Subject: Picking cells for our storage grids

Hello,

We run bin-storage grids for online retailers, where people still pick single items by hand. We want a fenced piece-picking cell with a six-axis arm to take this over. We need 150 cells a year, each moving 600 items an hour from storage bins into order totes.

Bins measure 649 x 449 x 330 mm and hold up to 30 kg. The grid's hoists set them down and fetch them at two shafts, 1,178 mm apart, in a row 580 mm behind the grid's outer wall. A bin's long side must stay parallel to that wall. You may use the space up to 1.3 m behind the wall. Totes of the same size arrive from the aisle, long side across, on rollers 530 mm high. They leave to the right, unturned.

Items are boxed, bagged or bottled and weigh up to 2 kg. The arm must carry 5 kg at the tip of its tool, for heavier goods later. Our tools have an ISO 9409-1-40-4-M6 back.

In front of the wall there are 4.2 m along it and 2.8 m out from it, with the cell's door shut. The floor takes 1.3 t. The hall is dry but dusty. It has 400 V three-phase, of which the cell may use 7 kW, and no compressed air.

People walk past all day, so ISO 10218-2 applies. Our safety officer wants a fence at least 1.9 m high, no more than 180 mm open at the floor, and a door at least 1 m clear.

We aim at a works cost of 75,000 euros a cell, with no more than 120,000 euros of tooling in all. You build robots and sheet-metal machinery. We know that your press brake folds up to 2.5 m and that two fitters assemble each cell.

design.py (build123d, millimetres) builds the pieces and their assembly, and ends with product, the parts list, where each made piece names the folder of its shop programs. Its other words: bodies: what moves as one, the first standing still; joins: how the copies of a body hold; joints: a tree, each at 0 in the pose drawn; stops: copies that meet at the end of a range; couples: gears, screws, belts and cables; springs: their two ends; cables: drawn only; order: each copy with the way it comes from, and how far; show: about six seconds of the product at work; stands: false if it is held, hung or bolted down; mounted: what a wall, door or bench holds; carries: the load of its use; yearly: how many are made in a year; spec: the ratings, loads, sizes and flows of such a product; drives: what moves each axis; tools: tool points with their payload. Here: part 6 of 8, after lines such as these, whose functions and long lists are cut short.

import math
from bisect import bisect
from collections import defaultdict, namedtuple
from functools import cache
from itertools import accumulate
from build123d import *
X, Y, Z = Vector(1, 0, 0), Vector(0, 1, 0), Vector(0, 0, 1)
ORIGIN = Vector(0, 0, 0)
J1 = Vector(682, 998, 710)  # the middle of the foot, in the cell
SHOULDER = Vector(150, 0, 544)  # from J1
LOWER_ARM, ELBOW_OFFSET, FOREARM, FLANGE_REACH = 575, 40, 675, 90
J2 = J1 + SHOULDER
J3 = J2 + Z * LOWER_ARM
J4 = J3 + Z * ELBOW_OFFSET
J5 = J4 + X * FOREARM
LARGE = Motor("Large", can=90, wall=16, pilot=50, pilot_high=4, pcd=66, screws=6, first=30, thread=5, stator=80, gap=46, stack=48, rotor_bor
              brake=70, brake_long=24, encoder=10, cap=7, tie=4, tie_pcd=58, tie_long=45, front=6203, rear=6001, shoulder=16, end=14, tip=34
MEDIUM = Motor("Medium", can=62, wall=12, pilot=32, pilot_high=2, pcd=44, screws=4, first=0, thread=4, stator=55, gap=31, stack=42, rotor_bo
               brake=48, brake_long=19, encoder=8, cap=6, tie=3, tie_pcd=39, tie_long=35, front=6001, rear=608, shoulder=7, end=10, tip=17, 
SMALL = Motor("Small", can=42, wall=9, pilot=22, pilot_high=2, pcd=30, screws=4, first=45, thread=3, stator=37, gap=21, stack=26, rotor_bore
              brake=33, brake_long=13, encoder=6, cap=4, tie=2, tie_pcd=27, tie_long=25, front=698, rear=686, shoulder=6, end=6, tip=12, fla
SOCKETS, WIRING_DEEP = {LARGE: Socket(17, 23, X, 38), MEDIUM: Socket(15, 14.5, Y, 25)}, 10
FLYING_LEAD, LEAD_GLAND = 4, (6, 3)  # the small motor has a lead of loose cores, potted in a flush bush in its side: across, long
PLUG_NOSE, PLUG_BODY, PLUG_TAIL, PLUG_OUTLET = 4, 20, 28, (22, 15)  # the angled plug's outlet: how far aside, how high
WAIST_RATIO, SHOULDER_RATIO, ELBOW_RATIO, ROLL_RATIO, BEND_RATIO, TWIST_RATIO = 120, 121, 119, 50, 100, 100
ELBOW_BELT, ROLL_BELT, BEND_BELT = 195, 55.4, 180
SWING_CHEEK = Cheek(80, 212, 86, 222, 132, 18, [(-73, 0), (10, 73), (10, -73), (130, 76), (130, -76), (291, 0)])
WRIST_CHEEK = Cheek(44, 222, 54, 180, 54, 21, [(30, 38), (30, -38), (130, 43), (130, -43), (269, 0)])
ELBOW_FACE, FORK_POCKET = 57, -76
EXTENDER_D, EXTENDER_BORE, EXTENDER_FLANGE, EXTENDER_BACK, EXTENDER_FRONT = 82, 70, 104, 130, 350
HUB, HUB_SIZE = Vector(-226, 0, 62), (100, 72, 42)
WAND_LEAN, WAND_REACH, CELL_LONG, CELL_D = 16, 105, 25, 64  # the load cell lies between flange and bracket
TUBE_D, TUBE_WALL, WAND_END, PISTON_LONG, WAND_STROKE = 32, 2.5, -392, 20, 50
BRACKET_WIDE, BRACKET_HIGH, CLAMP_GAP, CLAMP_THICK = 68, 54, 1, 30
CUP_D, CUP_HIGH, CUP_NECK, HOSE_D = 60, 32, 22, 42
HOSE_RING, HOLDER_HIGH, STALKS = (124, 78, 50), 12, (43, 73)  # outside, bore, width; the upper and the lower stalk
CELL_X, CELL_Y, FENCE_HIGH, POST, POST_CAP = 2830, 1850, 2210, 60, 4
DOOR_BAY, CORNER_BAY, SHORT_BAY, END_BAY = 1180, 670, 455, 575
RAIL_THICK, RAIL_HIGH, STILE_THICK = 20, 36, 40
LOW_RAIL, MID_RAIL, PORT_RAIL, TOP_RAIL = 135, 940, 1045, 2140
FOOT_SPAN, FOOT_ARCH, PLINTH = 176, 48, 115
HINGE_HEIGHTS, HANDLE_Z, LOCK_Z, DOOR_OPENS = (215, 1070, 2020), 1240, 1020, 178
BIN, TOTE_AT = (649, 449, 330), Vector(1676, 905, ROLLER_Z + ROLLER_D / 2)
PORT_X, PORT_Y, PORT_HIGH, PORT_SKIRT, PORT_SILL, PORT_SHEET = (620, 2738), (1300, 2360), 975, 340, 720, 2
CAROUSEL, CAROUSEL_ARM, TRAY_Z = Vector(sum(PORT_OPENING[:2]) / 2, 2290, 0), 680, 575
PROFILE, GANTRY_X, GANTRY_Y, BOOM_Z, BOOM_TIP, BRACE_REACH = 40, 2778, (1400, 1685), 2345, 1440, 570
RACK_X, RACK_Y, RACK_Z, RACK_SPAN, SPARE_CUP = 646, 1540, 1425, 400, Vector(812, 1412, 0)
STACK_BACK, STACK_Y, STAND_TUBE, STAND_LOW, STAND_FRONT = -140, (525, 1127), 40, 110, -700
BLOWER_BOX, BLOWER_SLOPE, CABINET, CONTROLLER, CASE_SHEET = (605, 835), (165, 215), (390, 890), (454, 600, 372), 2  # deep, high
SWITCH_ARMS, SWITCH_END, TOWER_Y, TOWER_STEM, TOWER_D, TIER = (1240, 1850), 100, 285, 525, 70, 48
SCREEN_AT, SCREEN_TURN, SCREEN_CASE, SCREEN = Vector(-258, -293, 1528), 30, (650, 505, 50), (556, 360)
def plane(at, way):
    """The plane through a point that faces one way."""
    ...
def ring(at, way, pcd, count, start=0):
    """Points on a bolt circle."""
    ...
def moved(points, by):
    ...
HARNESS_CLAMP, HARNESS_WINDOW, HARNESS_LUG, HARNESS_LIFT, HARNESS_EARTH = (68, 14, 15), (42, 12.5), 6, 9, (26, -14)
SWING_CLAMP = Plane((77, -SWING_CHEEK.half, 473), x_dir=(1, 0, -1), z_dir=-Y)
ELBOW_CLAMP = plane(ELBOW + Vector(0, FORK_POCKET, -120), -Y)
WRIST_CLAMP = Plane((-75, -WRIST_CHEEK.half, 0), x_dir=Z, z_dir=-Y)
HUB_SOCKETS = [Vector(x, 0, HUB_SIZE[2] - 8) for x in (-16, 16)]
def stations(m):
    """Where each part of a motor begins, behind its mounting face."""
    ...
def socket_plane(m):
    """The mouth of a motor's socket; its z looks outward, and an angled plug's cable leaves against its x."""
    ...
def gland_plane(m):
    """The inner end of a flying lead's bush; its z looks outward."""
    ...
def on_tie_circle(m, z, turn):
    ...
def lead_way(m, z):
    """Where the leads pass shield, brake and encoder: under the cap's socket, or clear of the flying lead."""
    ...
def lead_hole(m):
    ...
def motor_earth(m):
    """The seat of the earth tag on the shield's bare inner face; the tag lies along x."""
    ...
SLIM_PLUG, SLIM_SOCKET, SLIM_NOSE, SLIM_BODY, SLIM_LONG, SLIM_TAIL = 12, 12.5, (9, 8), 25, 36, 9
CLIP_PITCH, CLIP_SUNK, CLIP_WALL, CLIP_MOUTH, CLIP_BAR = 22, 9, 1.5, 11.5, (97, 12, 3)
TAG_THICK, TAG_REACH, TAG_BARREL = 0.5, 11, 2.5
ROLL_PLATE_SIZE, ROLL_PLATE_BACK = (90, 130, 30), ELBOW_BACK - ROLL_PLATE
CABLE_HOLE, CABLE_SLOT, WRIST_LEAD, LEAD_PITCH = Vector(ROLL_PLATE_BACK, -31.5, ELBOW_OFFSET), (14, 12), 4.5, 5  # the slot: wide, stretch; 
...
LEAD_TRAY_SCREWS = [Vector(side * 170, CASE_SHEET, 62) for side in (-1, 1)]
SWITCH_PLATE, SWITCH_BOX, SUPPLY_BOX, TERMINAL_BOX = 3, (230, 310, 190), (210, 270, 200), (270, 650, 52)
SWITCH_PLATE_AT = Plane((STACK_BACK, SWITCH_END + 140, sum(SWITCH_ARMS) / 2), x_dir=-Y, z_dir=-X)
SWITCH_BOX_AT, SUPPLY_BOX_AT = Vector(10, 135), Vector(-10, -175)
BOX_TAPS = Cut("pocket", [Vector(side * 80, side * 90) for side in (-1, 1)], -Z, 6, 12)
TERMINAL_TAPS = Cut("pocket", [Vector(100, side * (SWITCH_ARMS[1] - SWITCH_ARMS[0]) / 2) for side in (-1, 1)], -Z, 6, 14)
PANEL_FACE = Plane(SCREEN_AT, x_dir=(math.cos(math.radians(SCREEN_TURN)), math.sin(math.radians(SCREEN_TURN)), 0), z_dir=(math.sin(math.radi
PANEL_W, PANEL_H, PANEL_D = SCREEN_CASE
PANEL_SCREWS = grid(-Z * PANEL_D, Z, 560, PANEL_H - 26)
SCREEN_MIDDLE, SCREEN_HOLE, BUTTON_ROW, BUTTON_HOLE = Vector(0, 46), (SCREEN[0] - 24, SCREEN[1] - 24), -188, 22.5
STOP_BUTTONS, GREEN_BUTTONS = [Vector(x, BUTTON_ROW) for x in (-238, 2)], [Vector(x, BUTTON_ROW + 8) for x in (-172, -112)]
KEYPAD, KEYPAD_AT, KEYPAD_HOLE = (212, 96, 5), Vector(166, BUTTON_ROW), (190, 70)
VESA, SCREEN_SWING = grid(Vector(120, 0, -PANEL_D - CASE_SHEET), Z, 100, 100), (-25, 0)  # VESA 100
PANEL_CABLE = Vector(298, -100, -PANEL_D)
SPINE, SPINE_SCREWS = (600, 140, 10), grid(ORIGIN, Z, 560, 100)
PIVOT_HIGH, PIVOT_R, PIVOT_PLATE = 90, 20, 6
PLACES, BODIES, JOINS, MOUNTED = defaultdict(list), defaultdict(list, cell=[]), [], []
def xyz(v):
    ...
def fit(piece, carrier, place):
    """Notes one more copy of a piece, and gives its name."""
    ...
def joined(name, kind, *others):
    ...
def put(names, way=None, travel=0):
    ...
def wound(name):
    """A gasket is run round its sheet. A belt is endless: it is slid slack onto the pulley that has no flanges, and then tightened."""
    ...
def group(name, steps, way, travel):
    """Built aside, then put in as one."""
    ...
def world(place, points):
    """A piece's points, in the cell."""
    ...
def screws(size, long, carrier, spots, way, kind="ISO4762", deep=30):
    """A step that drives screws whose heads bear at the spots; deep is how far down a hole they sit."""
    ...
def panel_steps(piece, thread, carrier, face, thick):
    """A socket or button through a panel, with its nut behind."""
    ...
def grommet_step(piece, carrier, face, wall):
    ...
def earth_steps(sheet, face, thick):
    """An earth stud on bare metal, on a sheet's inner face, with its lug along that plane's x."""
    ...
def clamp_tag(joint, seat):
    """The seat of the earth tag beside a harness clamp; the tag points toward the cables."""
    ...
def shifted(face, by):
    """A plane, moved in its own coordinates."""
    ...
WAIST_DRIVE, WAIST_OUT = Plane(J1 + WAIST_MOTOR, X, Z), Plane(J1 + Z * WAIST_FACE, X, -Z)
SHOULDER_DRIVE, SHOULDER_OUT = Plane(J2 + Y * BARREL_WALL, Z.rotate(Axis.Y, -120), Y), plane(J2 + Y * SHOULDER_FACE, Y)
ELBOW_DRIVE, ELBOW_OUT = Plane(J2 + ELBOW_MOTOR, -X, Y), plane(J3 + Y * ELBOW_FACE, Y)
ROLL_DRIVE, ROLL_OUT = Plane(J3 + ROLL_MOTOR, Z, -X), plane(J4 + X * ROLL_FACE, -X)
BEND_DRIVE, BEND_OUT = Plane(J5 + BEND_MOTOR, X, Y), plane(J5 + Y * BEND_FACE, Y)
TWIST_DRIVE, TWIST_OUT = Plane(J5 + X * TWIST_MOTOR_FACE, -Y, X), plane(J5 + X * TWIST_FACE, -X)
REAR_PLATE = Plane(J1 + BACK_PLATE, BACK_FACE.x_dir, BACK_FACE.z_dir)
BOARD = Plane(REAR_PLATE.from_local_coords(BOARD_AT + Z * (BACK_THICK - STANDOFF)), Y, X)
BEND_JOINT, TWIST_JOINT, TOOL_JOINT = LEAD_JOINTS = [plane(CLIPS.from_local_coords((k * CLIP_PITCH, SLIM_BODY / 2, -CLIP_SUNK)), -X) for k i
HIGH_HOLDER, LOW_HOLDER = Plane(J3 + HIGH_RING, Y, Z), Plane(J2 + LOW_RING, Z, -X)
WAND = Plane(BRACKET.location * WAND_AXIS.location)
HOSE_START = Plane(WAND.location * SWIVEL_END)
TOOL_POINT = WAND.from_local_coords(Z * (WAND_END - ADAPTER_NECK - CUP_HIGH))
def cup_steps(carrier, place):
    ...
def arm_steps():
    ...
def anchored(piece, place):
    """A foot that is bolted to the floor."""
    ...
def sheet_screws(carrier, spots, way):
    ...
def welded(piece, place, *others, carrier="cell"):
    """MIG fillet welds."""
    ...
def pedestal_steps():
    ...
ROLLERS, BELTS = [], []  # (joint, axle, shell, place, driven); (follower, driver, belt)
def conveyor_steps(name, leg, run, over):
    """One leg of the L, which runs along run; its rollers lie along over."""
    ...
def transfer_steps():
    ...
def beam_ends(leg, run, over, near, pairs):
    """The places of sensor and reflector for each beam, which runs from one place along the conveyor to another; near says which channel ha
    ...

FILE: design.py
BEAMS = beam_ends(FRONT_LEG, Y, X, 0, zip(INLET_BEAMS, INLET_BEAMS[::-1])) + beam_ends(SIDE_LEG, X, Y, 1, zip(OUTLET_BEAMS, OUTLET_BEAMS))

def muting_steps():
    return [put([fit(piece, "cell", end) for beam in BEAMS for piece, end in zip(("Muting sensor", "Muting reflector"), beam)], Z, 20),
            screws(4, 12, "cell", [end.offset(EYE_LUG).origin for beam in BEAMS for end in beam], Z, deep=MUTING_EYE[2])]


TRAY_WAYS = [(-Y).rotate(Axis.Z, 120 * k) for k in range(3)]


def tray_steps(k, way):
    """From an arm's pad upward: slewing ring, pulley, belt and tray."""
    on, middle = f"tray {k + 1}", CAROUSEL + way * CAROUSEL_ARM
    seat, hub, deck = Plane(middle + Z * (PAD_Z + ARM_PAD[2]), way, Z), Plane(middle + Z * PULLEYS_Z), middle + Z * TRAY_Z
    tray = fit("Bin tray", on, deck)
    weldment = [put(tray), put(welded("Tray boss", hub.offset(TRAY_PULLEY_HIGH), tray, carrier=on), -Z, 20),
                put([welded("Tray stop", Plane(deck + end * TRAY.long / 2, Z.cross(end), end), tray, carrier=on) for end in (X, -X)], Z, 40)]
    return [put([fit("Slewing outer ring", "carousel", seat), fit("Slewing inner ring", on, seat.origin)], Z, 20), screws(6, 16, "carousel", world(seat.offset(-ARM_PAD[2]), OUTER_RING_TAPS.spots), -Z),
            put(fit("Tray pulley", on, hub), Z, 20), screws(6, 25, on, world(hub, ring(Z * HUB_LUG, Z, RING_SCREWS, 4)), Z, deep=TRAY_PULLEY_HIGH),
            put(fit("Centre pulley", "cell", CAROUSEL + Z * (PULLEYS_Z + k * CENTRE_PULLEY)), Z, 100),
            wound(fit("Tray belt", "carousel", Plane(CAROUSEL + Z * (PULLEYS_Z + (k + 0.5) * CENTRE_PULLEY - TRAY_BELT / 2), way, Z))),
            *group(on, weldment, Z, 20), screws(5, 16, on, world(hub.offset(TRAY_BOSS[2]), TRAY_PULLEY_TAPS.spots), Z, "ISO7380")]


def carousel_steps():
    on = "carousel"
    spider = fit("Spider", on, CAROUSEL + Z * SPIDER_Z)
    star = [put(spider)]
    for way in TRAY_WAYS:
        arm = welded("Carousel arm", Plane(CAROUSEL + way * ARM_ENDS[0] + Z * (PAD_Z - ARM_TUBE[1] / 2), Z.cross(way), way), spider, carrier=on)
        star += [put(arm, Z, 20), put(welded("Arm pad", Plane(CAROUSEL + way * CAROUSEL_ARM + Z * PAD_Z, way, Z), arm, carrier=on), Z, 20)]
    return [put([anchored("Index table case", CAROUSEL), fit("Index table flange", on, CAROUSEL)], Z, 20),
            *group("carousel", star, Z, 180),
            screws(10, 30, on, moved(TABLE_TAPS.spots, CAROUSEL + Z * SPIDER_THICK), Z),
            *[step for k, way in enumerate(TRAY_WAYS) for step in tray_steps(k, way)],
            put(fit("Wide washer", "cell", CAROUSEL + Z * COLUMN_TOP), Z, 20), screws(10, 30, "cell", [CAROUSEL + Z * (COLUMN_TOP + WIDE_WASHER[2])], Z),
            put(joined(fit("Bin", "tray 1", BIN_AT), "rests", "Bin tray-1"), Z, 40)]


def connector(spot, way):
    """In a profile's end, which looks along way."""
    return fit("Slot connector M8", "cell", plane(spot, way))


def port_steps():
    kick = shifted(OUTER_SIDE, KICK_AT)
    steps = [put([anchored("Port side", side) for side in PORT_SIDES], Z, 20),
             put([joined(fit("Clinch nut", "cell", plane(p - Z * 2 * PORT_SHEET, -Z)), "press", "Port side-2") for p in TIE_SCREWS], -Z, 20),
             put(fit("Port front", "cell", PORT_FRONT_AT), -Y, 60), sheet_screws("cell", FRONT_SCREWS[:2], -X), sheet_screws("cell", FRONT_SCREWS[2:], X),
             put(fit("Port apron", "cell", APRON_AT), Y, 20), sheet_screws("cell", APRON_SCREWS, -Y),
             put(fit("Port ledge", "cell", PORT_LEDGE_AT), Z, 60), sheet_screws("cell", moved(LEDGE_SCREWS, -Y * PORT_SHEET), -Y),
             put([fit("Kick plate", "cell", kick), fit("Port filler", "cell", FILLER_AT)], X, 20),
             sheet_screws("cell", [*world(kick.offset(PORT_SHEET), KICK_SCREWS), *world(FILLER_AT.offset(PORT_SHEET), FILLER_SCREWS), *world(OUTER_SIDE, GRID_SCREWS)], X)]
    top = [put(fit("Port top", "cell", PORT_TOP_AT)),
           put([welded("Port bearer", plane((x, PORT_MID.Y - BEARER_LONG / 2, PORT_UNDER - BEARER_TUBE[1] / 2), Y), "Port top-1") for x in BEARER_X], -Z, 60),
           put([welded("Cross bearer", Plane(foot + Vector(CROSS_START, 0, -PORT_SHEET - CROSS_TUBE[1] / 2), Z, X), "Port top-1", "Port bearer-1") for foot in RACK_FEET], -Z, 60),
           put(fit("Port bezel", "cell", Vector(BIN_AT.X, BIN_AT.Y, PORT_UNDER - PORT_SHEET)), -Z, 20), sheet_screws("cell", BEZEL_SCREWS, Z),
           put([fit("Port lid", "cell", PORT_LID_AT), *[fit("Skirt shoe", "cell", at) for at in SHOES_AT]], Z, 20),
           sheet_screws("cell", moved(PORT_LID_SCREWS, PORT_LID_AT + Z * PORT_SHEET) + moved(SHOE_HOLES, Z * SHOE_FLOOR), Z)]
    return [*steps, *group("port top", top, Z, 60), sheet_screws("cell", TOP_SCREWS, Z), *rack_steps(),
            put(fit("Port door", "cell", PORT_DOOR_AT), -Y, 20), sheet_screws("cell", moved(PORT_DOOR_SCREWS, -Y * PORT_SHEET), -Y)]


def rack_steps():
    """The nuts under the cross bearers are reached through the port's door."""
    head, thick, bolts = Vector(RACK_X, RACK_Y, RACK_Z), RACK_FOOT[3], [foot + p for foot in RACK_FEET for p in RACK_BOLTS]
    adapter, cup = cup_steps("cell", Plane(Vector(SPARE_CUP.X, SPARE_CUP.Y, RACK_Z + RACK_PLATE + ADAPTER_COLLAR)))
    joined(adapter, "rests", "Cup rack-1")
    feet = [fit("Rack foot", "cell", at) for at in RACK_FEET]
    frame = [put(fit("Rack rail", "cell", Plane((RACK_X, RACK_RAIL_Y[0], PORT_HIGH + thick + PROFILE / 2), Z, Y))), put(feet, -Z, 20),
             put([fit("Rack post", "cell", at + Z * (thick + PROFILE)) for at in RACK_FEET], Z, 20), screws(8, 65, "cell", moved(RACK_FEET, Z * RACK_SUNK), -Z)]
    return [*group("rack", frame, Z, 20),
            screws(6, 50, "cell", moved(bolts, Z * (thick - RACK_BOLT_SUNK)), Z), put([fit("Nut M6", "cell", plane(p - Z * (PORT_SHEET + CROSS_TUBE[1]), -Z)) for p in bolts], -Z, 20),
            put([joined(fit("Dowel 6x16", "cell", plane(at + RACK_DOWEL + Z * 10, -Z)), "press", foot) for at, foot in zip(RACK_FEET, feet)], Z, 40),
            put(fit("Cup rack", "cell", head), Z, 20), screws(8, 20, "cell", moved(RACK_POSTS, head + Z * RACK_PLATE), Z),
            put([fit("Cup nest", "cell", head + fork + Z * RACK_PLATE) for fork in FORKS], Z, 20), screws(5, 12, "cell", moved(NEST_TAPS.spots, head + Z * NEST[2]), Z, "ISO7380"),
            *group("spare cup", cup, X, 70)]


def slot_nuts(spots, face, run):
    return [fit("Slot nut", "cell", Plane(p, run, face)) for p in spots]


def rung_steps(x, z, way, travel):
    ends = [Vector(x, GANTRY_Y[0] + PROFILE / 2, z), Vector(x, GANTRY_Y[1] - PROFILE / 2, z)]
    nuts = slot_nuts(TIE_NUTS, -Z, Y) if z == UPRIGHT_RUNGS[0] else []
    return group(f"rung {x} {z}", [put(fit("Gantry rung", "cell", plane(ends[0], Y))), *[put(nut, end, 60) for nut, end in zip(nuts, (-Y, Y))], put(connector(ends[0], -Y), -Y, 30), put(connector(ends[1], Y), Y, 30)], way, travel)


LIGHT_BAR = Plane(LIGHT_AT + Y * LIGHT_MIDDLE - Z * LIGHT_PLATE, -X, -Z)
TIE_NUTS = moved(TIE_SCREWS, X * STRAP_HOLES + Z * STRAP_THICK)


def gantry_steps():
    half, foot, under = PROFILE / 2, Vector(GANTRY_X, GANTRY_MID, 0), BOOM_Z - PROFILE / 2
    slope = (Z - X).normalized()
    ends = [(Vector(GANTRY_X, y, under - BRACE_REACH - half + STRAP_HOLES), Vector(GANTRY_X - BRACE_REACH - 2 * half + STRAP_HOLES, y, BOOM_Z), Y * side) for y, side in zip(GANTRY_Y, (-1, 1))]
    steps = [put(anchored("Gantry foot", foot)), put([fit("Gantry upright", "cell", Vector(GANTRY_X, y, GANTRY_FOOT)) for y in GANTRY_Y], Z, 20),
             screws(8, 30, "cell", moved(GANTRY_FOOT_SCREWS, foot + Z * GANTRY_SUNK), -Z),
             *[step for z in UPRIGHT_RUNGS for step in rung_steps(GANTRY_X, z, Z, under - z + 40)],
             put([nut for low, _, out in ends for nut in slot_nuts([low + out * half], out, Z)], Z, 560),
             put([connector(Vector(GANTRY_X, y, under), Z) for y in GANTRY_Y], Z, 30),
             put([fit("Gantry boom", "cell", plane((BOOM_TIP, y, BOOM_Z), X)) for y in GANTRY_Y], -X, 60),
             *[step for x in BOOM_RUNGS for step in rung_steps(x, BOOM_Z, -X, x - BOOM_TIP + 40)]]
    for low, high, out in ends:
        inner = [low - X * STRAP_HOLES, high - Z * STRAP_HOLES]
        nuts = slot_nuts(moved(inner, out * half), out, slope)
        brace = fit("Gantry brace", "cell", Plane((GANTRY_X - half, low.Y, under - BRACE_REACH), (-X - Z).normalized(), slope))
        steps += [put(slot_nuts([high + out * half], out, X), -X, 840), *group(f"brace {low.Y:.0f}", [put(brace), put(nuts[0], -slope, 140), put(nuts[1], slope, 140)], out, 60),
                  put([fit("Brace strap", "cell", Plane((a + b) / 2 + out * half, a - b, out)) for a, b in zip((low, high), inner)], out, 20),
                  screws(6, 12, "cell", moved([low, high, *inner], out * (half + STRAP_THICK)), out, "ISO7380")]
    camera, light = Plane(CAMERA_AT + Z * CAMERA_PLATE), fit("Light bar", "cell", LIGHT_BAR)
    steps += [put(slot_nuts(CAMERA_PLATE_SCREWS, Z, X), -X, 460),
              *group("camera", [put(fit("Camera plate", "cell", CAMERA_AT)), put(fit("Camera", "cell", camera), Z, 20), screws(6, 12, "cell", moved(CAMERA_TAPS.spots, CAMERA_AT), -Z, "ISO7380")], Z, 20),
              screws(6, 12, "cell", moved(CAMERA_PLATE_SCREWS, Z * CAMERA_PLATE), Z, "ISO7380"),
              put(slot_nuts(LIGHT_PLATE_SCREWS, -Z, X), -X, 480),
              *group("light", [put(fit("Light bracket", "cell", LIGHT_AT - Z * LIGHT_PLATE)), put(light, -Z, 20), screws(5, 12, "cell", world(LIGHT_BAR.offset(-LIGHT_PLATE), LIGHT_TAPS.spots), Z, "ISO7380")], -Z, 20),
              screws(6, 12, "cell", moved(LIGHT_PLATE_SCREWS, -Z * LIGHT_PLATE), -Z, "ISO7380"),
              put(slot_nuts(SPOTS_AT, -Z, X), -X, 130), put([fit("Spot lamp", "cell", at) for at in SPOTS_AT], -Z, 20)]
    return [*group("gantry", steps, X, 1500), put([fit("Brace strap", "cell", p + X * STRAP_HOLES / 2) for p in TIE_SCREWS], -X, 60),
            screws(6, 12, "cell", moved(TIE_SCREWS, Z * STRAP_THICK), Z, "ISO7380"), screws(6, 12, "cell", moved(TIE_NUTS, -Z * STRAP_THICK), -Z, "ISO7380")]


# The posts, round from the door: kind, place, the way of its first slot, the way that its foot spans, and the bay that follows it
POSTS = [("Latch", (0, 0), X, Y, "Door"), ("Hinge", (DOOR_BAY, 0), X, Y, "Inlet"), ("Line", (CELL_X - CORNER_BAY, 0), X, Y, "Corner"), ("Corner", (CELL_X, 0), Y, Y, "Short"),
         ("Line", (CELL_X, SHORT_BAY), Y, -X, "Outlet"), ("Line", (CELL_X, CELL_Y - END_BAY), Y, X, "End"), ("Corner", (CELL_X, CELL_Y), -X, X, "Port"), ("Line", (END_BAY, CELL_Y), X, -Y, "End"),
         ("Corner", (0, CELL_Y), -Y, -Y, "Corner"), ("Line", (0, DOOR_BAY), Y, X, "Long")]
OPEN_BELOW = ("Inlet", "Outlet", "Port")


def rail_heights(bay):
    return (PORT_RAIL if bay == "Port" else MID_RAIL, TOP_RAIL) if bay in OPEN_BELOW else (LOW_RAIL, MID_RAIL, TOP_RAIL)


def infill_steps(bay, upper, middle, run, carrier, way, travel):
    _, low, high = opening(bay, upper)
    place, kind = Plane(middle + Z * ((low + high) / 2 - slots_round(bay, upper)[2]), run, run.cross(Z)), "pane" if upper else "panel"
    sheet = fit(f"{bay} {kind}", carrier, place)
    return group(sheet, [put(sheet), wound(fit(f"{bay} {kind} gasket", carrier, place))], way, travel)


def rail_plane(start, end, z):
    """A rail between two points of the floor; its glazing slot looks up, and the top rail's down."""
    return Plane(end + Z * z, -Z, start - end) if z == TOP_RAIL else Plane(start + Z * z, Z, end - start)


def bay_steps(bay, start, end):
    """Rails and infills slide down the posts' slots, one after the other; each rail is drawn tight at its height by its cone screws."""
    run, steps = (end - start).normalized(), []
    inward = Z.cross(run)
    if bay == "Port":
        steps += [put(fit("Fence skirt", "cell", Plane((start + end) / 2 + Z * (PORT_HIGH + SHOE_FLOOR + FENCE_SKIRT[1] / 2), run, -inward)), Z, FENCE_HIGH - PORT_HIGH + 30),
                  screws(5, 10, "cell", moved(SHOES_AT, Vector(0, -FENCE_SKIRT[2] / 2 - 10, SHOE_TAP.spots[0].Z)), -Y, "ISO7380")]
    for z in rail_heights(bay):
        place = rail_plane(start + run * POST / 2, end - run * POST / 2, z)
        rail = fit(f"{bay} rail", "cell", place)
        mouths = [Plane(place.from_local_coords((RAIL_PORT, 0, along)), place.x_dir * side, place.z_dir * side) for along, side in ((0, -1), (BAYS[bay], 1))]
        anchors = [put(fit("Slot connector M6", "cell", mouth), mouth.z_dir, 30) for mouth in mouths]
        cones = [fit("Cone screw", "cell", plane(mouth.offset(-ANCHOR_SCREW).origin + inward * CONE_TIP, inward)) for mouth in mouths]
        steps += [*group(rail, [put(rail), *anchors], Z, FENCE_HIGH - z + 30), {"put": cones, "path": [xyz(inward * 40), xyz(Z * (FENCE_HIGH - z + 30))]}]
        if z != TOP_RAIL:
            steps += infill_steps(bay, z != LOW_RAIL, (start + end) / 2, run, "cell", Z, FENCE_HIGH - z + 30)
    return steps


def door_steps():
    on, face = "door", -Y * STILE_THICK / 2
    latch, hinge = Plane((STILE_X[0], 0, STILE_LOW), -X, Z), Plane((STILE_X[1], 0, STILE_LOW), X, Z)
    ends = X * (STILE_X[0] + RAIL_HIGH / 2), X * (STILE_X[1] - RAIL_HIGH / 2)
    stile_screws = lambda stile: screws(6, 40, on, world(stile, moved(STILE_SCREWS, -X * STILE_SUNK)), stile.x_dir)
    leaf = [put(fit("Hinge stile", on, hinge)), put([fit("Door rail", on, rail_plane(*ends, z)) for z in rail_heights("Door")], -X, 20), stile_screws(hinge),
            *[step for upper in (False, True) for step in infill_steps("Door", upper, X * DOOR_BAY / 2, X, on, -X, BAYS["Door"] + 30)],
            put(fit("Latch stile", on, latch), -X, 20), stile_screws(latch),
            put(fit("Door handle", on, Plane(Vector(STILE_X[0] - HANDLE_X, 0, HANDLE_Z) + face, X, -Y)), -Y, 20),
            screws(5, 50, on, moved(world(latch, HANDLE_SCREWS), -2 * face), Y),
            *[put([fit("Post leaf", "cell", DOOR_PIVOT + Z * z), fit("Door leaf", on, DOOR_PIVOT + Z * z)], -Y, 20) for z in HINGE_HEIGHTS],
            screws(5, 12, on, moved(world(hinge, LEAF_SCREWS), -Y * HINGE_PLATE), -Y, "ISO7380")]
    return [put(fit("Guard lock", "cell", Plane((0, -POST / 2, LOCK_Z), X, -Y)), -Y, 20), screws(5, 16, "cell", moved(LOCK_SCREWS, Z * PLINTH - Y * LOCK_LUG), -Y),
            *group("door", leaf, -Y, 80), screws(5, 12, "cell", moved(HINGE_SCREWS, Vector(DOOR_BAY, -HINGE_PLATE, PLINTH)), -Y, "ISO7380")]


def curtain_plane(k, way, out):
    return Plane(Vector(*POSTS[k][1], CURTAIN_Z) + way * POST / 2, out, way)


CURTAINS = {1: ("receiver", curtain_plane(1, X, -Y)), 2: ("sender", curtain_plane(2, -X, -Y)), 4: ("sender", curtain_plane(4, Y, X)), 5: ("receiver", curtain_plane(5, -Y, X))}  # by post


def curtain_steps(kind, face):
    spots = world(face, CURTAIN_SCREWS)
    return [put(slot_nuts(spots, face.z_dir, Z), -Z, 830), put(fit(f"Curtain {kind}", "cell", face), face.z_dir, 20), screws(6, 12, "cell", moved(spots, face.z_dir * CURTAIN_LUG), face.z_dir, "ISO7380")]


def escape_steps():
    return [put(fit("Escape button", "cell", ESCAPE_AT), Y, 20), screws(5, 12, "cell", world(ESCAPE_AT.offset(ESCAPE_LUG), ESCAPE_SCREWS), Y, "ISO7380")]


def fence_steps():
    steps, posts = [], []
    for k, (kind, at, slot, toe, _) in enumerate(POSTS):
        foot = Plane(Vector(at), toe, Z)
        posts.append(fit(f"{kind} post", "cell", Plane(Vector(*at, PLINTH), slot, Z)))
        fittings = curtain_steps(*CURTAINS[k]) if k in CURTAINS else escape_steps() if kind == "Latch" else []
        steps += group(posts[-1], [put(posts[-1]), *fittings, put(anchored("Post foot", foot), -Z, 20), screws(12, 100, "cell", world(foot, [FOOT_SCREW]), -Z)], Z, 20)
    for (_, start, _, _, bay), (_, end, *_) in zip(POSTS[1:], POSTS[2:] + POSTS[:1]):
        steps += bay_steps(bay, Vector(start), Vector(end))
    return [*steps, put([joined(fit("Post cap", "cell", Vector(*at, FENCE_HIGH - POST_CAP)), "press", post) for (_, at, *_), post in zip(POSTS, posts)], Z, 30), *door_steps()]


def stand_steps():
    level, half = STAND_LOW + STAND_TUBE / 2, STAND_TUBE / 2
    skids = [fit("Stand skid", "cell", Plane((STAND_FRONT, y, level), Z, X)) for y in STAND_Y]
    masts = [welded("Stand mast", Vector(STAND_X, y, STAND_TOP), skid) for y, skid in zip(STAND_Y, skids)]
    bearers = [STACK_BACK - BLOWER_AT.Y + side * 35 for side in (-1, 1)]  # under the blower
    ties_at = [*[(x, level, skids) for x in (STAND_FRONT + half, *bearers, STAND_X)], *[(STAND_X, z, masts) for z in MAST_TIES]]
    slope = X.rotate(Axis.Y, -STAY_ANGLE)
    stays = [welded("Stand stay", Plane((STAND_FRONT + 47, y + side * STAND_TUBE, level + 8), Y, slope), skid, mast) for y, side, skid, mast in zip(STAND_Y, (-1, 1), skids, masts)]
    arms = [welded("Switch arm", Plane((STAND_X, SWITCH_END, z), -X, Y), masts[0]) for z in SWITCH_ARMS]
    steps = [put(skids), put(masts, Z, 20), put([welded("Stand tie", plane((x, STAND_Y[0] + half, z), Y), *ends) for x, z, ends in ties_at], -X, 620), put(stays[0], -Y, 20), put(stays[1], Y, 20),
             put(arms, -Y, 20), put(welded("Switch plate", SWITCH_PLATE_AT, *arms), -X, 20),
             put([welded("Castor pad", Vector(x, y, CASTOR_HIGH), skid) for x in CASTORS_X for y, skid in zip(STAND_Y, skids)], -Z, 20),
             put([fit("Castor", "cell", Vector(x, y, 0)) for x in CASTORS_X for y in STAND_Y], -Z, 20),
             *earth_steps("Switch plate-1", Plane(SWITCH_PLATE_AT.from_local_coords(SWITCH_EARTH + Z * SWITCH_PLATE), -Z, -X), SWITCH_PLATE)]
    for piece, tubes, ends in (("Stand skid", skids, (0, SKID_LONG)), ("Stand mast", masts, (MAST_LONG,)), ("Stand stay", stays, (0, STAY_LONG)), ("Switch arm", arms, (0,))):
        for z in ends:
            mouths = [Plane(place).offset(z) if z else -Plane(place) for place in PLACES[piece]]
            steps.append(put([joined(fit("Tube cap", "cell", mouth), "press", tube) for mouth, tube in zip(mouths, tubes)], mouths[0].z_dir, 15))
    return steps


def case_steps(name, low, high, way, fan):
    """A folded case with its two walls welded in, its earth stud, its fan, and clinch nuts for the masts."""
    at = case_at(low)
    case = fit(f"{name} case", "cell", at)
    walls = [welded(f"{name} wall", Plane((STACK_BACK, y, low), -X, Y), case) for y in (STACK_Y[0], STACK_Y[1] - CASE_SHEET)]
    nuts = [joined(fit("Clinch nut", "cell", plane(p - X * CASE_SHEET, -X)), "press", case) for p in world(at, mast_holes(low, high))]
    return [put(case), put(nuts, -X, 20), put(walls[0], -Y, 20), put(walls[1], Y, 20), grommet_step(f"{way} grommet", "cell", plane(at.from_local_coords(CABLE_WAY), X), case),
            *earth_steps(case, Plane(at.from_local_coords(CASE_EARTH), Z, -X), CASE_SHEET), put(joined(fit("Filter fan", "cell", plane(at.from_local_coords(fan), X)), "snap", case), X, 70)]


TOWER = Vector(STAND_X, TOWER_Y, SWITCH_ARMS[1] + STAND_TUBE / 2)
ISOLATOR, OUTLET = [shifted(SWITCH_PLATE_AT.offset(SWITCH_PLATE), at) for at in (SWITCH_BOX_AT, SUPPLY_BOX_AT)]
TERMINALS = Plane((STACK_BACK + STAND_TUBE, SWITCH_END + 210, sum(SWITCH_ARMS) / 2), Y, X)

def stack_steps():
    low, middle = case_at(STAND_TOP), case_at(CABINET_LOW)
    hood = fit("Blower hood", "cell", low)
    wall = lambda y: Plane((STACK_BACK, y, STAND_TOP), -X, Y)
    lining = [step for inside, outside, out in ((STACK_Y[0] + CASE_SHEET, STACK_Y[0], -Y), (STACK_Y[1] - CASE_SHEET - LINER, STACK_Y[1], Y))
              for step in (put(fit("Wall liner", "cell", wall(inside)), -X, BLOWER_BOX[0]), sheet_screws("cell", world(wall(outside), WALL_SCREWS[:-1]), out))]
    blower = [*case_steps("Blower", STAND_TOP, CABINET_LOW, "Small", BLOWER_FAN_AT), *lining, grommet_step("Hose grommet", "cell", plane(low.from_local_coords(BLOWER_INLET - Z * CASE_SHEET), -Z), "Blower case-1"),
              put(fit("Blower", "cell", shifted(low, BLOWER_AT)), (Z - X * 2).normalized(), 600),
              screws(8, 16, "cell", world(low, moved(BLOWER_TAPS.spots, BLOWER_AT - Z * CASE_SHEET)), -Z),
              put(joined(fit("Hose clip", "cell", Plane(low.from_local_coords(BLOWER_INLET + Z * (CUFF_Z + 8)), -low.x_dir, Z)), "clamp", "Blower-1"), -Z, 30),
              *group("hood", [put(hood), *earth_steps(hood, Plane(low.from_local_coords(HOOD_EARTH), Z, X), CASE_SHEET)], -X, 260), sheet_screws("cell", world(low, HOOD_SCREWS[0]), -X), sheet_screws("cell", world(low, HOOD_SCREWS[1]), Z)]
    door = Plane(middle.from_local_coords((0, CABINET[0] - CASE_SHEET, CABINET[1] / 2)), -Y, -X)
    units = [("Power supply", SUPPLY_UNIT), ("Roller supply", ROLLER_UNIT), ("Cell computer", COMPUTER_UNIT), *[("Inverter", unit) for unit in INVERTERS]]
    cabinet = [*case_steps("Cabinet", CABINET_LOW, CONTROLLER_LOW, "Large", FAN_AT), put([fit(piece, "cell", plane(middle.from_local_coords(unit.at), -X)) for piece, unit in units], -X, 400),
               screws(5, 10, "cell", [p + X * CASE_SHEET for _, unit in units for p in world(middle, unit_screws(unit))], X, "ISO7380"),
               *group("cabinet door", [put(fit("Cabinet door", "cell", door)), *earth_steps("Cabinet door-1", Plane(middle.from_local_coords(DOOR_EARTH), Z, X), CASE_SHEET)], -X, 30),
               sheet_screws("cell", moved(world(middle, CABINET_DOOR_SCREWS), -X * CASE_SHEET), -X)]
    switch, supply, terminals = ISOLATOR, OUTLET, TERMINALS
    seats = [Vector(STACK_BACK + STAND_WALL, y, z) for y in STAND_Y for z in MAST_SCREWS]
    tray = Plane(case_at(CONTROLLER_LOW).from_local_coords(LEAD_TRAY_AT), -X, Z)
    tiers = [fit(f"Tower {part}", "cell", TOWER + Z * (TOWER_STEM + 28 + TIER * k)) for k, part in enumerate(("green tier", "yellow tier", "red tier", "buzzer"))]
    steps = [*stand_steps(), *group("blower box", blower, Z, 20), *group("cabinet", cabinet, Z, 20), put(fit("Controller", "cell", case_at(CONTROLLER_LOW)), Z, 20),
             *[sheet_screws("cell", world(wall(y), WALL_SCREWS[-1:]), out) for y, out in zip(STACK_Y, (-Y, Y))],  # behind the stays
             put(fit("Lead tray", "cell", tray), -Y, 20), screws(5, 10, "cell", world(tray, LEAD_TRAY_SCREWS), -Y, "ISO7380"),
             put([fit("Mast washer", "cell", plane(p, X)) for p in seats], X, STAND_TUBE + 10), screws(6, 16, "cell", moved(seats, X * MAST_WASHER[2]), X, deep=STAND_TUBE),
             put([fit("Switch box", "cell", switch), fit("Switch dial", "cell", switch.offset(SWITCH_BOX[2])), fit("Switch handle", "cell", switch.offset(SWITCH_BOX[2] + 8))], -X, 20),
             put(fit("Supply box", "cell", supply), -X, 20),
             screws(6, 12, "cell", [p for box in (switch, supply) for p in world(box.offset(-SWITCH_PLATE), BOX_TAPS.spots)], X, "ISO7380"),
             put(fit("Terminal box", "cell", terminals), X, 20), screws(6, 12, "cell", world(terminals.offset(-STAND_WALL), TERMINAL_TAPS.spots), -X, "ISO7380", deep=STAND_TUBE),
             put([fit("Tower stem", "cell", TOWER), *tiers], Z, 20), screws(8, 16, "cell", [TOWER - Z * STAND_WALL], -Z, deep=STAND_TUBE)]
    return group("stack", steps, -X, 60)


def screen_steps():
    on, out = "screen", PANEL_FACE.z_dir
    frame, keypad = shifted(PANEL_FACE, SCREEN_MIDDLE), shifted(PANEL_FACE, KEYPAD_AT)
    sheet = fit("Panel front", on, PANEL_FACE)
    front = [put(sheet), put([joined(fit("Screen frame", on, frame), "snap", sheet), joined(fit("Screen glass", on, frame.offset(4)), "glue", "Screen frame-1")], out, 50),
             put([joined(fit("Keypad", on, keypad), "snap", sheet), *[fit("Key pair", on, shifted(keypad, (x, 0, KEYPAD[2]))) for x in (-72, -24)]], out, 40)]
    for at in STOP_BUTTONS:
        seat = shifted(PANEL_FACE, at)
        front += [put([fit("Stop button", on, seat), fit("Stop knob", on, seat.offset(16))], out, 40), put(fit("Lock nut M22", on, seat.offset(-CASE_SHEET - 4)), -out, 40)]
    for at in GREEN_BUTTONS:
        front += panel_steps("Green button", 22, on, shifted(PANEL_FACE, at), CASE_SHEET)
    return [put([fit("Screen pivot", "cell", SCREEN_PIVOT), fit("Screen arm", on, SCREEN_PIVOT)], -X, 20), screws(5, 16, "cell", moved(PIVOT_SCREWS, Z * PLINTH - X * PIVOT_PLATE), -X),
            put(fit("Panel back", on, Plane(SCREEN_AT, Z, out)), out, 20), grommet_step("Small grommet", on, plane(PANEL_FACE.from_local_coords(PANEL_CABLE - Z * CASE_SHEET), -out), "Panel back-1"),
            put(fit("Panel spine", on, PANEL_FACE.offset(-PANEL_D)), out, 60), screws(4, 20, on, world(PANEL_FACE.offset(CASE_SHEET + SPINE[2]), VESA), out, "ISO7380"),
            screws(4, 10, on, world(PANEL_FACE.offset(-PANEL_D - CASE_SHEET), SPINE_SCREWS), -out, "ISO7380"),
            *group("panel front", front, out, 70), sheet_screws(on, world(PANEL_FACE.offset(-CASE_SHEET), PANEL_SCREWS), -out)]


def cable_way_steps():
    return [put(fit("Cable cleat", "cell", CLEAT_AT), Z, 30), screws(6, 25, "cell", moved(CLEAT_SCREWS, CLEAT_AT + Z * CLEAT_LUG), Z),
            *[put(anchored(piece, Plane(duct.at, duct.way, Z)), Z, 40) for piece, duct in (("Door duct", DOOR_DUCT), ("Port duct", PORT_DUCT))]]


ORDER = [*pedestal_steps(), *arm_steps(), *carousel_steps(), *port_steps(), *conveyor_steps("Front", FRONT_LEG, Y, X), *transfer_steps(), *conveyor_steps("Side", SIDE_LEG, X, Y), *muting_steps(),
         put(fit("Tote", "tote", TOTE_AT), Z, 40), *gantry_steps(), *fence_steps(), *stack_steps(), *screen_steps(), *cable_way_steps()]


# ---------------------------------------------------------------- axes and drives
def hinge(name, on, moves, at, axis, **more):
    return {"name": name, "type": "hinge", "on": on, "moves": moves, "at": xyz(at), "axis": xyz(axis), **more}


def spindle(name, on, face):
    return hinge(name, on, name, face.origin, face.z_dir)


# Axis: link before and after, place, direction, range, motor, rated and peak N m, degrees a second.
# Rated is the lesser of the reducer's rating at low speed and the motor's torque x ratio x 0.82 (cycloidal) or 0.75 (strain wave); peak is what the reducer bears in speeding up.
# No motor turns faster than 6000 rpm. The controller limits the acceleration by pose and load, which keeps the tilt on the roll reducer's bearing under its rating.
# The brakes hold the stretched arm with its full load.
# The ranges are the bare arm's. In the cell the safety module narrows them to what fence, hose and tool lead allow
Joint = namedtuple("Joint", "name on moves at axis range motor rated peak speed")
AXES = [Joint("waist", "cell", "swing", J1, Z, (-180, 180), "Large {}-1", 265, 660, 240),
        Joint("shoulder", "swing", "lower arm", J2, Y, (-95, 155), "Large {}-2", 315, 610, 200),
        Joint("elbow", "lower arm", "elbow", J3, Y, (-210, 69), "Medium {}-1", 122, 244, 240),
        Joint("roll", "elbow", "forearm", J4, X, (-230, 230), "Medium {}-2", 33, 73, 400),
        Joint("bend", "forearm", "wrist", J5, Y, (-130, 130), "Small {}-2", 30, 57, 360),
        Joint("twist", "wrist", "flange", J5, X, (-400, 400), "Small {}-1", 22, 37, 360)]

JOINTS = [*[hinge(a.name, a.on, a.moves, a.at, a.axis, range=list(a.range)) for a in AXES],
          spindle("waist rotor", "cell", WAIST_DRIVE), spindle("shoulder rotor", "lower arm", SHOULDER_DRIVE), spindle("twist rotor", "wrist", TWIST_DRIVE),
          spindle("elbow rotor", "lower arm", ELBOW_DRIVE), spindle("elbow input", "lower arm", ELBOW_OUT),
          spindle("roll rotor", "elbow", ROLL_DRIVE), spindle("roll input", "elbow", ROLL_OUT),
          spindle("bend rotor", "forearm", BEND_DRIVE), spindle("bend input", "forearm", BEND_OUT),
          spindle("upper ring", "elbow", HIGH_HOLDER), spindle("lower ring", "lower arm", LOW_HOLDER),
          {"name": "wand", "type": "slide", "on": "flange", "moves": "wand", "at": xyz(WAND.origin), "axis": xyz(WAND.z_dir), "range": [0, WAND_STROKE]},
          hinge("carousel", "cell", "carousel", CAROUSEL, Z),
          *[hinge(f"tray {k}", "carousel", f"tray {k}", CAROUSEL + way * CAROUSEL_ARM, Z) for k, way in enumerate(TRAY_WAYS, 1)],
          *[spindle(joint, "cell", place) for joint, _, _, place, _ in ROLLERS],
          {"name": "tote", "type": "slide", "on": "cell", "moves": "tote", "at": xyz(TOTE_AT), "axis": xyz(Z), "range": [0, 40], "loose": True},
          hinge("door", "cell", "door", DOOR_PIVOT, Z, range=[0, DOOR_OPENS], holds_by="hand"),  # shut, it is held by the guard lock's magnet
          hinge("screen", "cell", "screen", SCREEN_PIVOT, Z, range=list(SCREEN_SWING), holds_by=["Screen pivot-1", "Screen arm-1"])]


def reduced(fast, joint, ratio, gear):
    return {"follows": fast, "drive": joint, "ratio": ratio, "between": [f"{gear}-1", f"{joint.capitalize()} reducer output-1"], "unit": True}


def belted(joint, motor_pulley, input_pulley):
    return {"follows": f"{joint} rotor", "drive": f"{joint} input", "between": [motor_pulley, input_pulley], "belt": f"{joint.capitalize()} belt-1"}


COUPLES = [reduced("waist rotor", "waist", -WAIST_RATIO, "Waist input gear"), reduced("shoulder rotor", "shoulder", -SHOULDER_RATIO, "Shoulder input gear"),
           reduced("elbow input", "elbow", -ELBOW_RATIO, "Elbow reducer input"), belted("elbow", "Medium pulley-1", "Elbow pulley-1"),
           reduced("roll input", "roll", ROLL_RATIO, "Roll reducer input"), belted("roll", "Roll motor pulley-1", "Roll pulley-1"),
           reduced("bend input", "bend", -BEND_RATIO, "Bend reducer input"), belted("bend", "Small pulley-1", "Bend pulley-1"),
           reduced("twist rotor", "twist", -TWIST_RATIO, "Twist reducer input"),
           *[{"follows": f"tray {k}", "drive": "carousel", "ratio": -1, "between": [f"Tray pulley-{k}", f"Centre pulley-{k}"], "belt": f"Tray belt-{k}", "planet": True} for k in (1, 2, 3)],
           *[{"follows": second[0], "drive": first[0], "between": [second[2], first[2]], "belt": loop} for second, first, loop in BELTS]]

DRIVES = [*[{"joint": a.name, "by": [a.motor.format("stator"), a.motor.format("rotor")], "rated": a.rated, "peak": a.peak, "speed": a.speed, "brake": True} for a in AXES],
          {"joint": "carousel", "by": ["Index table case-1", "Index table flange-1"], "rated": 180, "peak": 360, "speed": 90, "brake": True},
          *[{"joint": joint, "by": [axle, shell], "rated": 1.2, "peak": 3, "speed": 1600} for joint, axle, shell, _, driven in ROLLERS if driven]]


def reaching(spot, height, **more):
    """The axes' values that put the cup over a spot at a height, with the wand plumb."""
    tool, way = (TOOL_POINT - J5).rotate(Axis.Y, WAND_LEAN), spot - J1
    out, up = math.hypot(way.X, way.Y) - SHOULDER.X - tool.X, height - tool.Z - J2.Z
    far, fore = math.hypot(out, up), math.hypot(FOREARM, ELBOW_OFFSET)
    shoulder = math.degrees(math.atan2(out, up) - math.acos((LOWER_ARM ** 2 + far ** 2 - fore ** 2) / (2 * LOWER_ARM * far)))
    elbow = 90 + math.degrees(math.atan2(ELBOW_OFFSET, FOREARM) - math.acos((LOWER_ARM ** 2 + fore ** 2 - far ** 2) / (2 * LOWER_ARM * fore)))
    values = {"waist": math.degrees(math.atan2(way.Y, way.X)), "shoulder": shoulder, "elbow": elbow, "roll": 0, "bend": WAND_LEAN - shoulder - elbow, "twist": 0, **more}
    return {name: round(value, 1) for name, value in values.items()}


SHOW = [{"move": reaching(BIN_AT, 1120), "seconds": 1}, {"move": reaching(BIN_AT, 740, roll=-14, twist=24), "seconds": 0.8}, {"move": {"wand": 30}, "seconds": 0.3},
        {"move": {**reaching(BIN_AT, 1120), "wand": 0}, "seconds": 0.8}, {"move": reaching(TOTE_AT, 1120), "seconds": 0.8}, {"move": reaching(TOTE_AT, 680, roll=10, twist=-20), "seconds": 0.8},
        {"move": reaching(TOTE_AT, 1120), "seconds": 0.7}, {"move": {**{a.name: 0 for a in AXES}, "carousel": 120}, "seconds": 2.4}]


# ---------------------------------------------------------------- cables and hose
EARTH_GREEN = "#9acd32 rubber"


def run(carrier, origin, *corners):
    """A cable's corners on one link, from a point of it."""
    return [(carrier, origin + Vector(corner)) for corner in corners]


def cable(d, corners, finish="black rubber", radius=None):
    """Straight from corner to corner, and round each at over three diameters."""
    points, through = [p for _, p in corners], []
    ways = [(b - a).normalized() for a, b in zip(points, points[1:])]
    for (carrier, p), before, after in zip(corners[1:], ways, ways[1:]):
        back = max(1, (radius or 3.3 * d) * math.tan(math.radians(before.get_angle(after)) / 2))
        through += [[carrier, xyz(p - before * back), xyz(before)], [carrier, xyz(p + after * back), xyz(after)]]
    return {"d": d, "finish": finish, "through": [[corners[0][0], xyz(points[0]), xyz(ways[0])], *through, [corners[-1][0], xyz(points[-1]), xyz(ways[-1])]]}


def from_plug(m, face, link, angled, *aside):
    """A cable's last corners, before a motor's plug, in that plug's coordinates, and its end in the plug's tail."""
    tail = Vector(-PLUG_OUTLET[0], 0, PLUG_OUTLET[1]) if angled else Z * PLUG_TAIL
    return run(link, ORIGIN, *world(Plane(face.location * socket_plane(m).location), moved([*map(Vector, aside), ORIGIN], tail)))


def inner_end(socket):
    return REAR_PLATE.from_local_coords(socket[0] + Z * (BACK_THICK - BARREL_LONG))


# The harness is made of loose, greased single cores for 600 V, gathered by motor, and is laid free of twist at the middle of each axis's range.
# At shoulder, elbow and bend it curls round the axis under the near cover before it enters the trunnion, and the curl winds up and opens as the joint turns.
# A lane in it: its place in the round bundle, and across the flat one; the angle at which it leaves the shoulder's curl, and its x and z in that trunnion
Lane = namedtuple("Lane", "a b s leaves x z")
SHOULDER_LANE, ELBOW_LANE, ROLL_LANE = Lane(0, 0, -14.5, 495, 0, 0), Lane(6.6, 0, -7.5, 450, -17, 9), Lane(-6.6, 0, -1, 405, -7, 20)
TWIST_LANE, BEND_LANE, TOOL_LANE = Lane(-2.5, 5.8, 5, 405, -3, 12), Lane(2.5, 5.8, 10, 360, 7, 19), Lane(0, -6.2, 15, 315, 12, 8)
EARTH_LANE = Lane(4.8, -5, -4, 270, 0, 0)  # the swing's earth wire, which ends before the clamp
SHOULDER_CURL, ELBOW_CURL, WRIST_CURL = 45, 45, 33


def curl(carrier, joint, radius, start, end, y, y_end=None):
    """Corners round a joint's axis, an eighth of a turn apart; the angles run from +x toward +z."""
    turns, rise = range(start, end + 1, 45), 0 if y_end is None else (y_end - y) / (end - start)
    return run(carrier, joint, *[(radius * math.cos(math.radians(t)), y + rise * (t - start), radius * math.sin(math.radians(t))) for t in turns])


def round_shoulder(lane):
    """Round the waist motor, up the hollow reducer, through the swing's clamp and round the shoulder's axis."""
    a, b, s = lane[:3]
    window, entry = world(SWING_CLAMP, [(-s, along, HARNESS_LIFT) for along in (-109, 55 + 0.6 * s)])
    return [*run("cell", inner_end(POWER_SOCKET), (0, a, b), (16, a, b)), *run("cell", J1, (-100, 55, 78 + s), (12 + a, 55, 78 + s), (a, b, 104 + s)),
            *run("swing", J1, (a, b, window.Z), window, entry), *curl("swing", J2, SHOULDER_CURL - 1.1 * s, 270, lane.leaves, window.Y)]


def up_the_beam(lane, y=-38):
    """In through the trunnion, past the shoulder motor's cap and into the lower arm."""
    return [*round_shoulder(lane), *run("swing", J2, (lane.x, -SWING_CHEEK.half - HARNESS_LIFT, lane.z)), *run("lower arm", J2, (lane.x, -88.5, lane.z), (lane.s, -88.5, 51), (lane.s, y, 100))]


def to_elbow(lane, x, z):
    """Out of the beam's window, through the clamp, three quarters of a turn round the elbow's axis and in through the trunnion at x, z."""
    top, held, layer = LOWER_ARM - ELBOW_BELT, FORK_POCKET - HARNESS_LIFT, lane.s - ROLL_LANE.s
    start, end = -92 - layer, -106 - 0.85 * layer
    return [*up_the_beam(lane), *run("lower arm", J2, (lane.s, -38, top - 5), (lane.s, held, top), (lane.s, held, top + 105)), *run("lower arm", J3, (lane.s, start, -55)),
            *curl("lower arm", J3, ELBOW_CURL, 315, 540, start, end), *run("lower arm", J3, (x, end, z))]


def to_forearm(lane, joint):
    """Through the roll plate, over the belt guard's bead, down the sleeve and across the forearm into its plug."""
    z, back = LEAD_PITCH * (joint.origin.Z - J5.Z) / CLIP_PITCH, ROLL_PLATE_BACK - BEAD_TOP.Z - WRIST_LEAD / 2
    return [*to_elbow(lane, z / 2, 6 + z), *run("elbow", J3, (z / 2, -38, 6 + z)), *run("elbow", J4, (z / 3 - 45, CABLE_HOLE.Y, z), (back, CABLE_HOLE.Y, z), (back, 0, z), (-70, 0, z)),
            *run("forearm", J4, (EXTENDER_FRONT + 15, 0, z)), *run("forearm", joint.origin, -X * (SLIM_LONG + 12), -X * SLIM_LONG)]


def from_joint(joint, ahead):
    """Out of a slim socket's tail, toward the wrist."""
    return run("forearm", joint.origin, X * SLIM_LONG, X * (SLIM_LONG + ahead))


def into_gland(face, link, out):
    """A flying lead's last corner, so far out from its bush, and its end in the motor."""
    return run(link, ORIGIN, *world(face, [gland_plane(SMALL).offset(by).origin for by in (out, 0)]))


def motor_leads(m, face, link):
    """Inside a motor, from its socket or its flying lead: the phases to the winding, the earth to the shield's tag, and a lead each to brake and encoder."""
    at, tag = stations(m), motor_earth(m).from_local_coords((TAG_REACH, 0, TAG_BARREL / 2))
    out = lead_way(m, 0).normalized()
    way = lambda z, aside, outward=0: lead_way(m, z) + Z.cross(out) * aside + out * outward
    lead = lambda d, *corners, finish="black rubber": cable(d, run(link, ORIGIN, *world(face, corners)), finish)
    wall = lead_hole(m) / 2
    if m in SOCKETS:
        back = socket_plane(m).offset(-m.cap).origin
        return [lead(wall, back + Vector(1, 0.8), way(at.cap + 1, 0.8), way(at.stator_back, 0.8)),
                lead(1.5, back + Vector(1, -3), way(at.cap, -wall / 2), way(at.shield + 8, -wall / 2), on_tie_circle(m, at.shield + 5, 315), tag, finish=EARTH_GREEN),
                *[lead(1.5, back + Vector(4.5, 2 * side), way(at.cap, side, wall - 1), way(end, side * wall, wall + 1)) for side, end in ((1, at.encoder + 6), (-1, at.cap + 5))]]
    back = gland_plane(m).origin
    return [lead(3, back, on_tie_circle(m, at.stator_back - 5, -20) - X * 2, on_tie_circle(m, at.stator_back, -70)),
            lead(1.2, back - Y - Z, back - X * 6 - Y * 5 - Z * 3, tag, finish=EARTH_GREEN),
            *[lead(1.2, back + Y + Z * side, back - X * 7 + Y * 8 + Z * side, way(at.gland + side, side), way(at.brake - 2, side), way(end, side * wall)) for side, end in ((-1, at.encoder + 5), (1, at.cap + 2))]]


def link_earth(carrier, joint, seat, beside, onward):
    """From the tag beside a clamp, by corners in that clamp's coordinates, along the harness to the earth pin of a socket or plug."""
    barrel_end = clamp_tag(joint, seat).from_local_coords((TAG_REACH, 0, TAG_BARREL / 2))
    return cable(2, [(carrier, barrel_end), *run(carrier, joint, *world(seat, beside)), *onward], EARTH_GREEN)


LINK_EARTHS = [link_earth("swing", J1, SWING_CLAMP, [(4, HARNESS_EARTH[1], 2), (4, -102, 2)], round_shoulder(EARTH_LANE)[5::-1]),
               link_earth("lower arm", J2, ELBOW_CLAMP, [(-8, HARNESS_EARTH[1], 3), (-8, -75, HARNESS_LIFT), (-8, -75, -22)], from_plug(MEDIUM, ELBOW_DRIVE, "lower arm", True, (-8, 0, 19), (-8, 0, 0))),
               link_earth("forearm", J5, WRIST_CLAMP, [(5, HARNESS_EARTH[1], HARNESS_LIFT - 3), (5, 80, HARNESS_LIFT)], run("forearm", BEND_JOINT.offset(SLIM_LONG).origin, (-10, -18, 0), (-10, -3.3, 0), (0, -3.3, 0)))]
MOTOR_LEADS = [lead for motor in ((LARGE, WAIST_DRIVE, "cell"), (LARGE, SHOULDER_DRIVE, "lower arm"), (MEDIUM, ELBOW_DRIVE, "lower arm"), (MEDIUM, ROLL_DRIVE, "elbow"), (SMALL, BEND_DRIVE, "forearm"), (SMALL, TWIST_DRIVE, "wrist"))
               for lead in motor_leads(*motor)]


def on_board(plug, *corners):
    """From a plug on the base's board straight inward, and on."""
    return [*run("cell", BOARD.from_local_coords(plug + Z * BOARD_THICK), ORIGIN, X * 30), *corners]


WRIST_LEAD_Y = -WRIST_CHEEK.half - HARNESS_LIFT
ARM_CABLES = [
    cable(7, [*run("cell", inner_end(POWER_SOCKET), (0, -8, 9), (41, -14, 9)), *from_plug(LARGE, WAIST_DRIVE, "cell", True, (-54, 0, 0))]),
    cable(7, [*round_shoulder(SHOULDER_LANE), *from_plug(LARGE, SHOULDER_DRIVE, "lower arm", False, (0, 0, 30))]),
    cable(6, [*up_the_beam(ELBOW_LANE, -33), *from_plug(MEDIUM, ELBOW_DRIVE, "lower arm", True, (-60, 0, 0))]),
    cable(6, [*to_elbow(ROLL_LANE, 4, -7), *run("elbow", J3, (4, -42, -7)), *from_plug(MEDIUM, ROLL_DRIVE, "elbow", True, (-20, 0, 0))]),
    *[cable(WRIST_LEAD, to_forearm(lane, joint)) for lane, joint in zip((BEND_LANE, TWIST_LANE, TOOL_LANE), LEAD_JOINTS)],
    cable(FLYING_LEAD, [*from_joint(BEND_JOINT, 22), *into_gland(BEND_DRIVE, "forearm", 30)]),
    cable(FLYING_LEAD, [*from_joint(TWIST_JOINT, 8), *run("forearm", J5, (-120, WRIST_LEAD_Y, 0), (-WRIST_CURL - 10, WRIST_LEAD_Y, 0)), *curl("forearm", J5, WRIST_CURL, 225, 450, WRIST_LEAD_Y),
                        *into_gland(TWIST_DRIVE, "wrist", -WRIST_LEAD_Y - gland_plane(SMALL).origin.X)]),
    cable(WRIST_LEAD, [*from_joint(TOOL_JOINT, 22), *run("forearm", J5 + HUB, (94, -5, -32), (0, -5, -32), (0, -5, 0)), *run("forearm", J5 + HUB + HUB_SOCKETS[1], (-3, 0, -10))])]

BOARD_LEADS = [
    cable(4, on_board(SUPPLY_PLUG, *run("cell", inner_end(SIGNAL_SOCKET), (32, -18, 14), (30, 0, 0), ORIGIN))),
    cable(3, on_board(BUTTON_PLUG, *run("cell", inner_end(RELEASE_BUTTON), (14, 0, 0), ORIGIN))),
    cable(5, [*run("cell", inner_end(POWER_SOCKET), (0, -8, -12), (24, -8, -12)), *run("cell", inner_end(SIGNAL_SOCKET), (24, 0, -5), (0, 0, -5))]),
    cable(3, on_board(ENCODER_PLUG, *run("cell", inner_end(POWER_SOCKET), (14, 2, 14), (0, 2, 14)))),
    *[cable(2, on_board(plug, *run("cell", inner_end(POWER_SOCKET), (20, 2.2 * k + 2, 50), (16, 2.2 * k + 2, 2), (0, 2.2 * k + 2, 2)))) for k, plug in enumerate(BRAKE_PLUGS)]]

JUNCTION = J5 + Vector(FLANGE_REACH + CELL_LONG + VACUUM_SENSOR_SCREWS[0].Z, 0, -BRACKET_HIGH / 2 - 16)
TOOL_LEADS = [
    cable(5, [*run("forearm", J5 + HUB + HUB_SOCKETS[1], Z * 4, Z * 22, (0, 76, 22)), *run("forearm", J5, (-195, 88, -30), (-20, 90, -50)), *run("flange", JUNCTION, (-60, 85, -45), (0, 70, 0), (0, 29, 0))]),
    cable(3, run("flange", JUNCTION, (-22, 0, -2), (-35, 0, -2), (-35, 0, 11))),
    cable(3, [*run("flange", ORIGIN, *world(WAND, [(CLAMP_THICK + 7, -9, -20), (CLAMP_THICK + 7, -40, -20), (0, -40, -55)])), *run("flange", JUNCTION, (0, -12, -32), (0, -12, -10))])]

HIGH_EYE, LOW_EYE = [pad.offset(HOLDER_HIGH + stalk + 1 + HOSE_RING[0] / 2).origin for pad, stalk in zip((HIGH_HOLDER, LOW_HOLDER), STALKS)]
HOSE_END = case_at(STAND_TOP).from_local_coords(BLOWER_INLET + Z * CUFF_Z)
HOSE = cable(HOSE_D, [*run("flange", HOSE_START.offset(SWIVEL_NOSE).origin, ORIGIN, HOSE_START.z_dir * 90), *run("elbow", HIGH_EYE, (480, 0, 24), (-173, 0, -9)), *run("lower arm", LOW_EYE, (0, 0, -200)),
                      *run("cell", J1, (-290, 0, 330), (-290, 0, 60)), *run("cell", ORIGIN, (130, 930, 720), (130, HOSE_END.Y, 24), (HOSE_END.X, HOSE_END.Y, 24)), ("cell", HOSE_END)], "#1d1e20 rubber")


# The ways of the cell's own cables
def laid(d, *corners):
    """A cable that doesn't move."""
    return cable(d, run("cell", ORIGIN, *corners))

def out_of_cabinet(name, unit, aside, deep, behind):
    """From a unit's underside, so deep in the cabinet, through its hole in the entry plate, to the x at which the cable runs behind the stack."""
    spot = entry_spot(ENTRIES[name])
    y, z, x, under = CABLE_WAY.X + spot.X, CABLE_WAY.Z + spot.Y, unit.at.X + aside, unit.at.Z - unit.size[1] / 2
    return world(case_at(CABINET_LOW), [(x, deep, under), (x, deep, z + 110), (y, deep, z), (y, STACK_BACK - behind, z)])


def at_height(point, z):
    return Vector(point.X, point.Y, z)


# The cables' places across the floor ducts, from the side of the fence and the port
FLOOR_LANES = {"table": -24, "encoder": -15.5, "light": -8.5, "camera": -1.5, "outlet": 4.5, "rollers": 12.5, "inlet": 21}
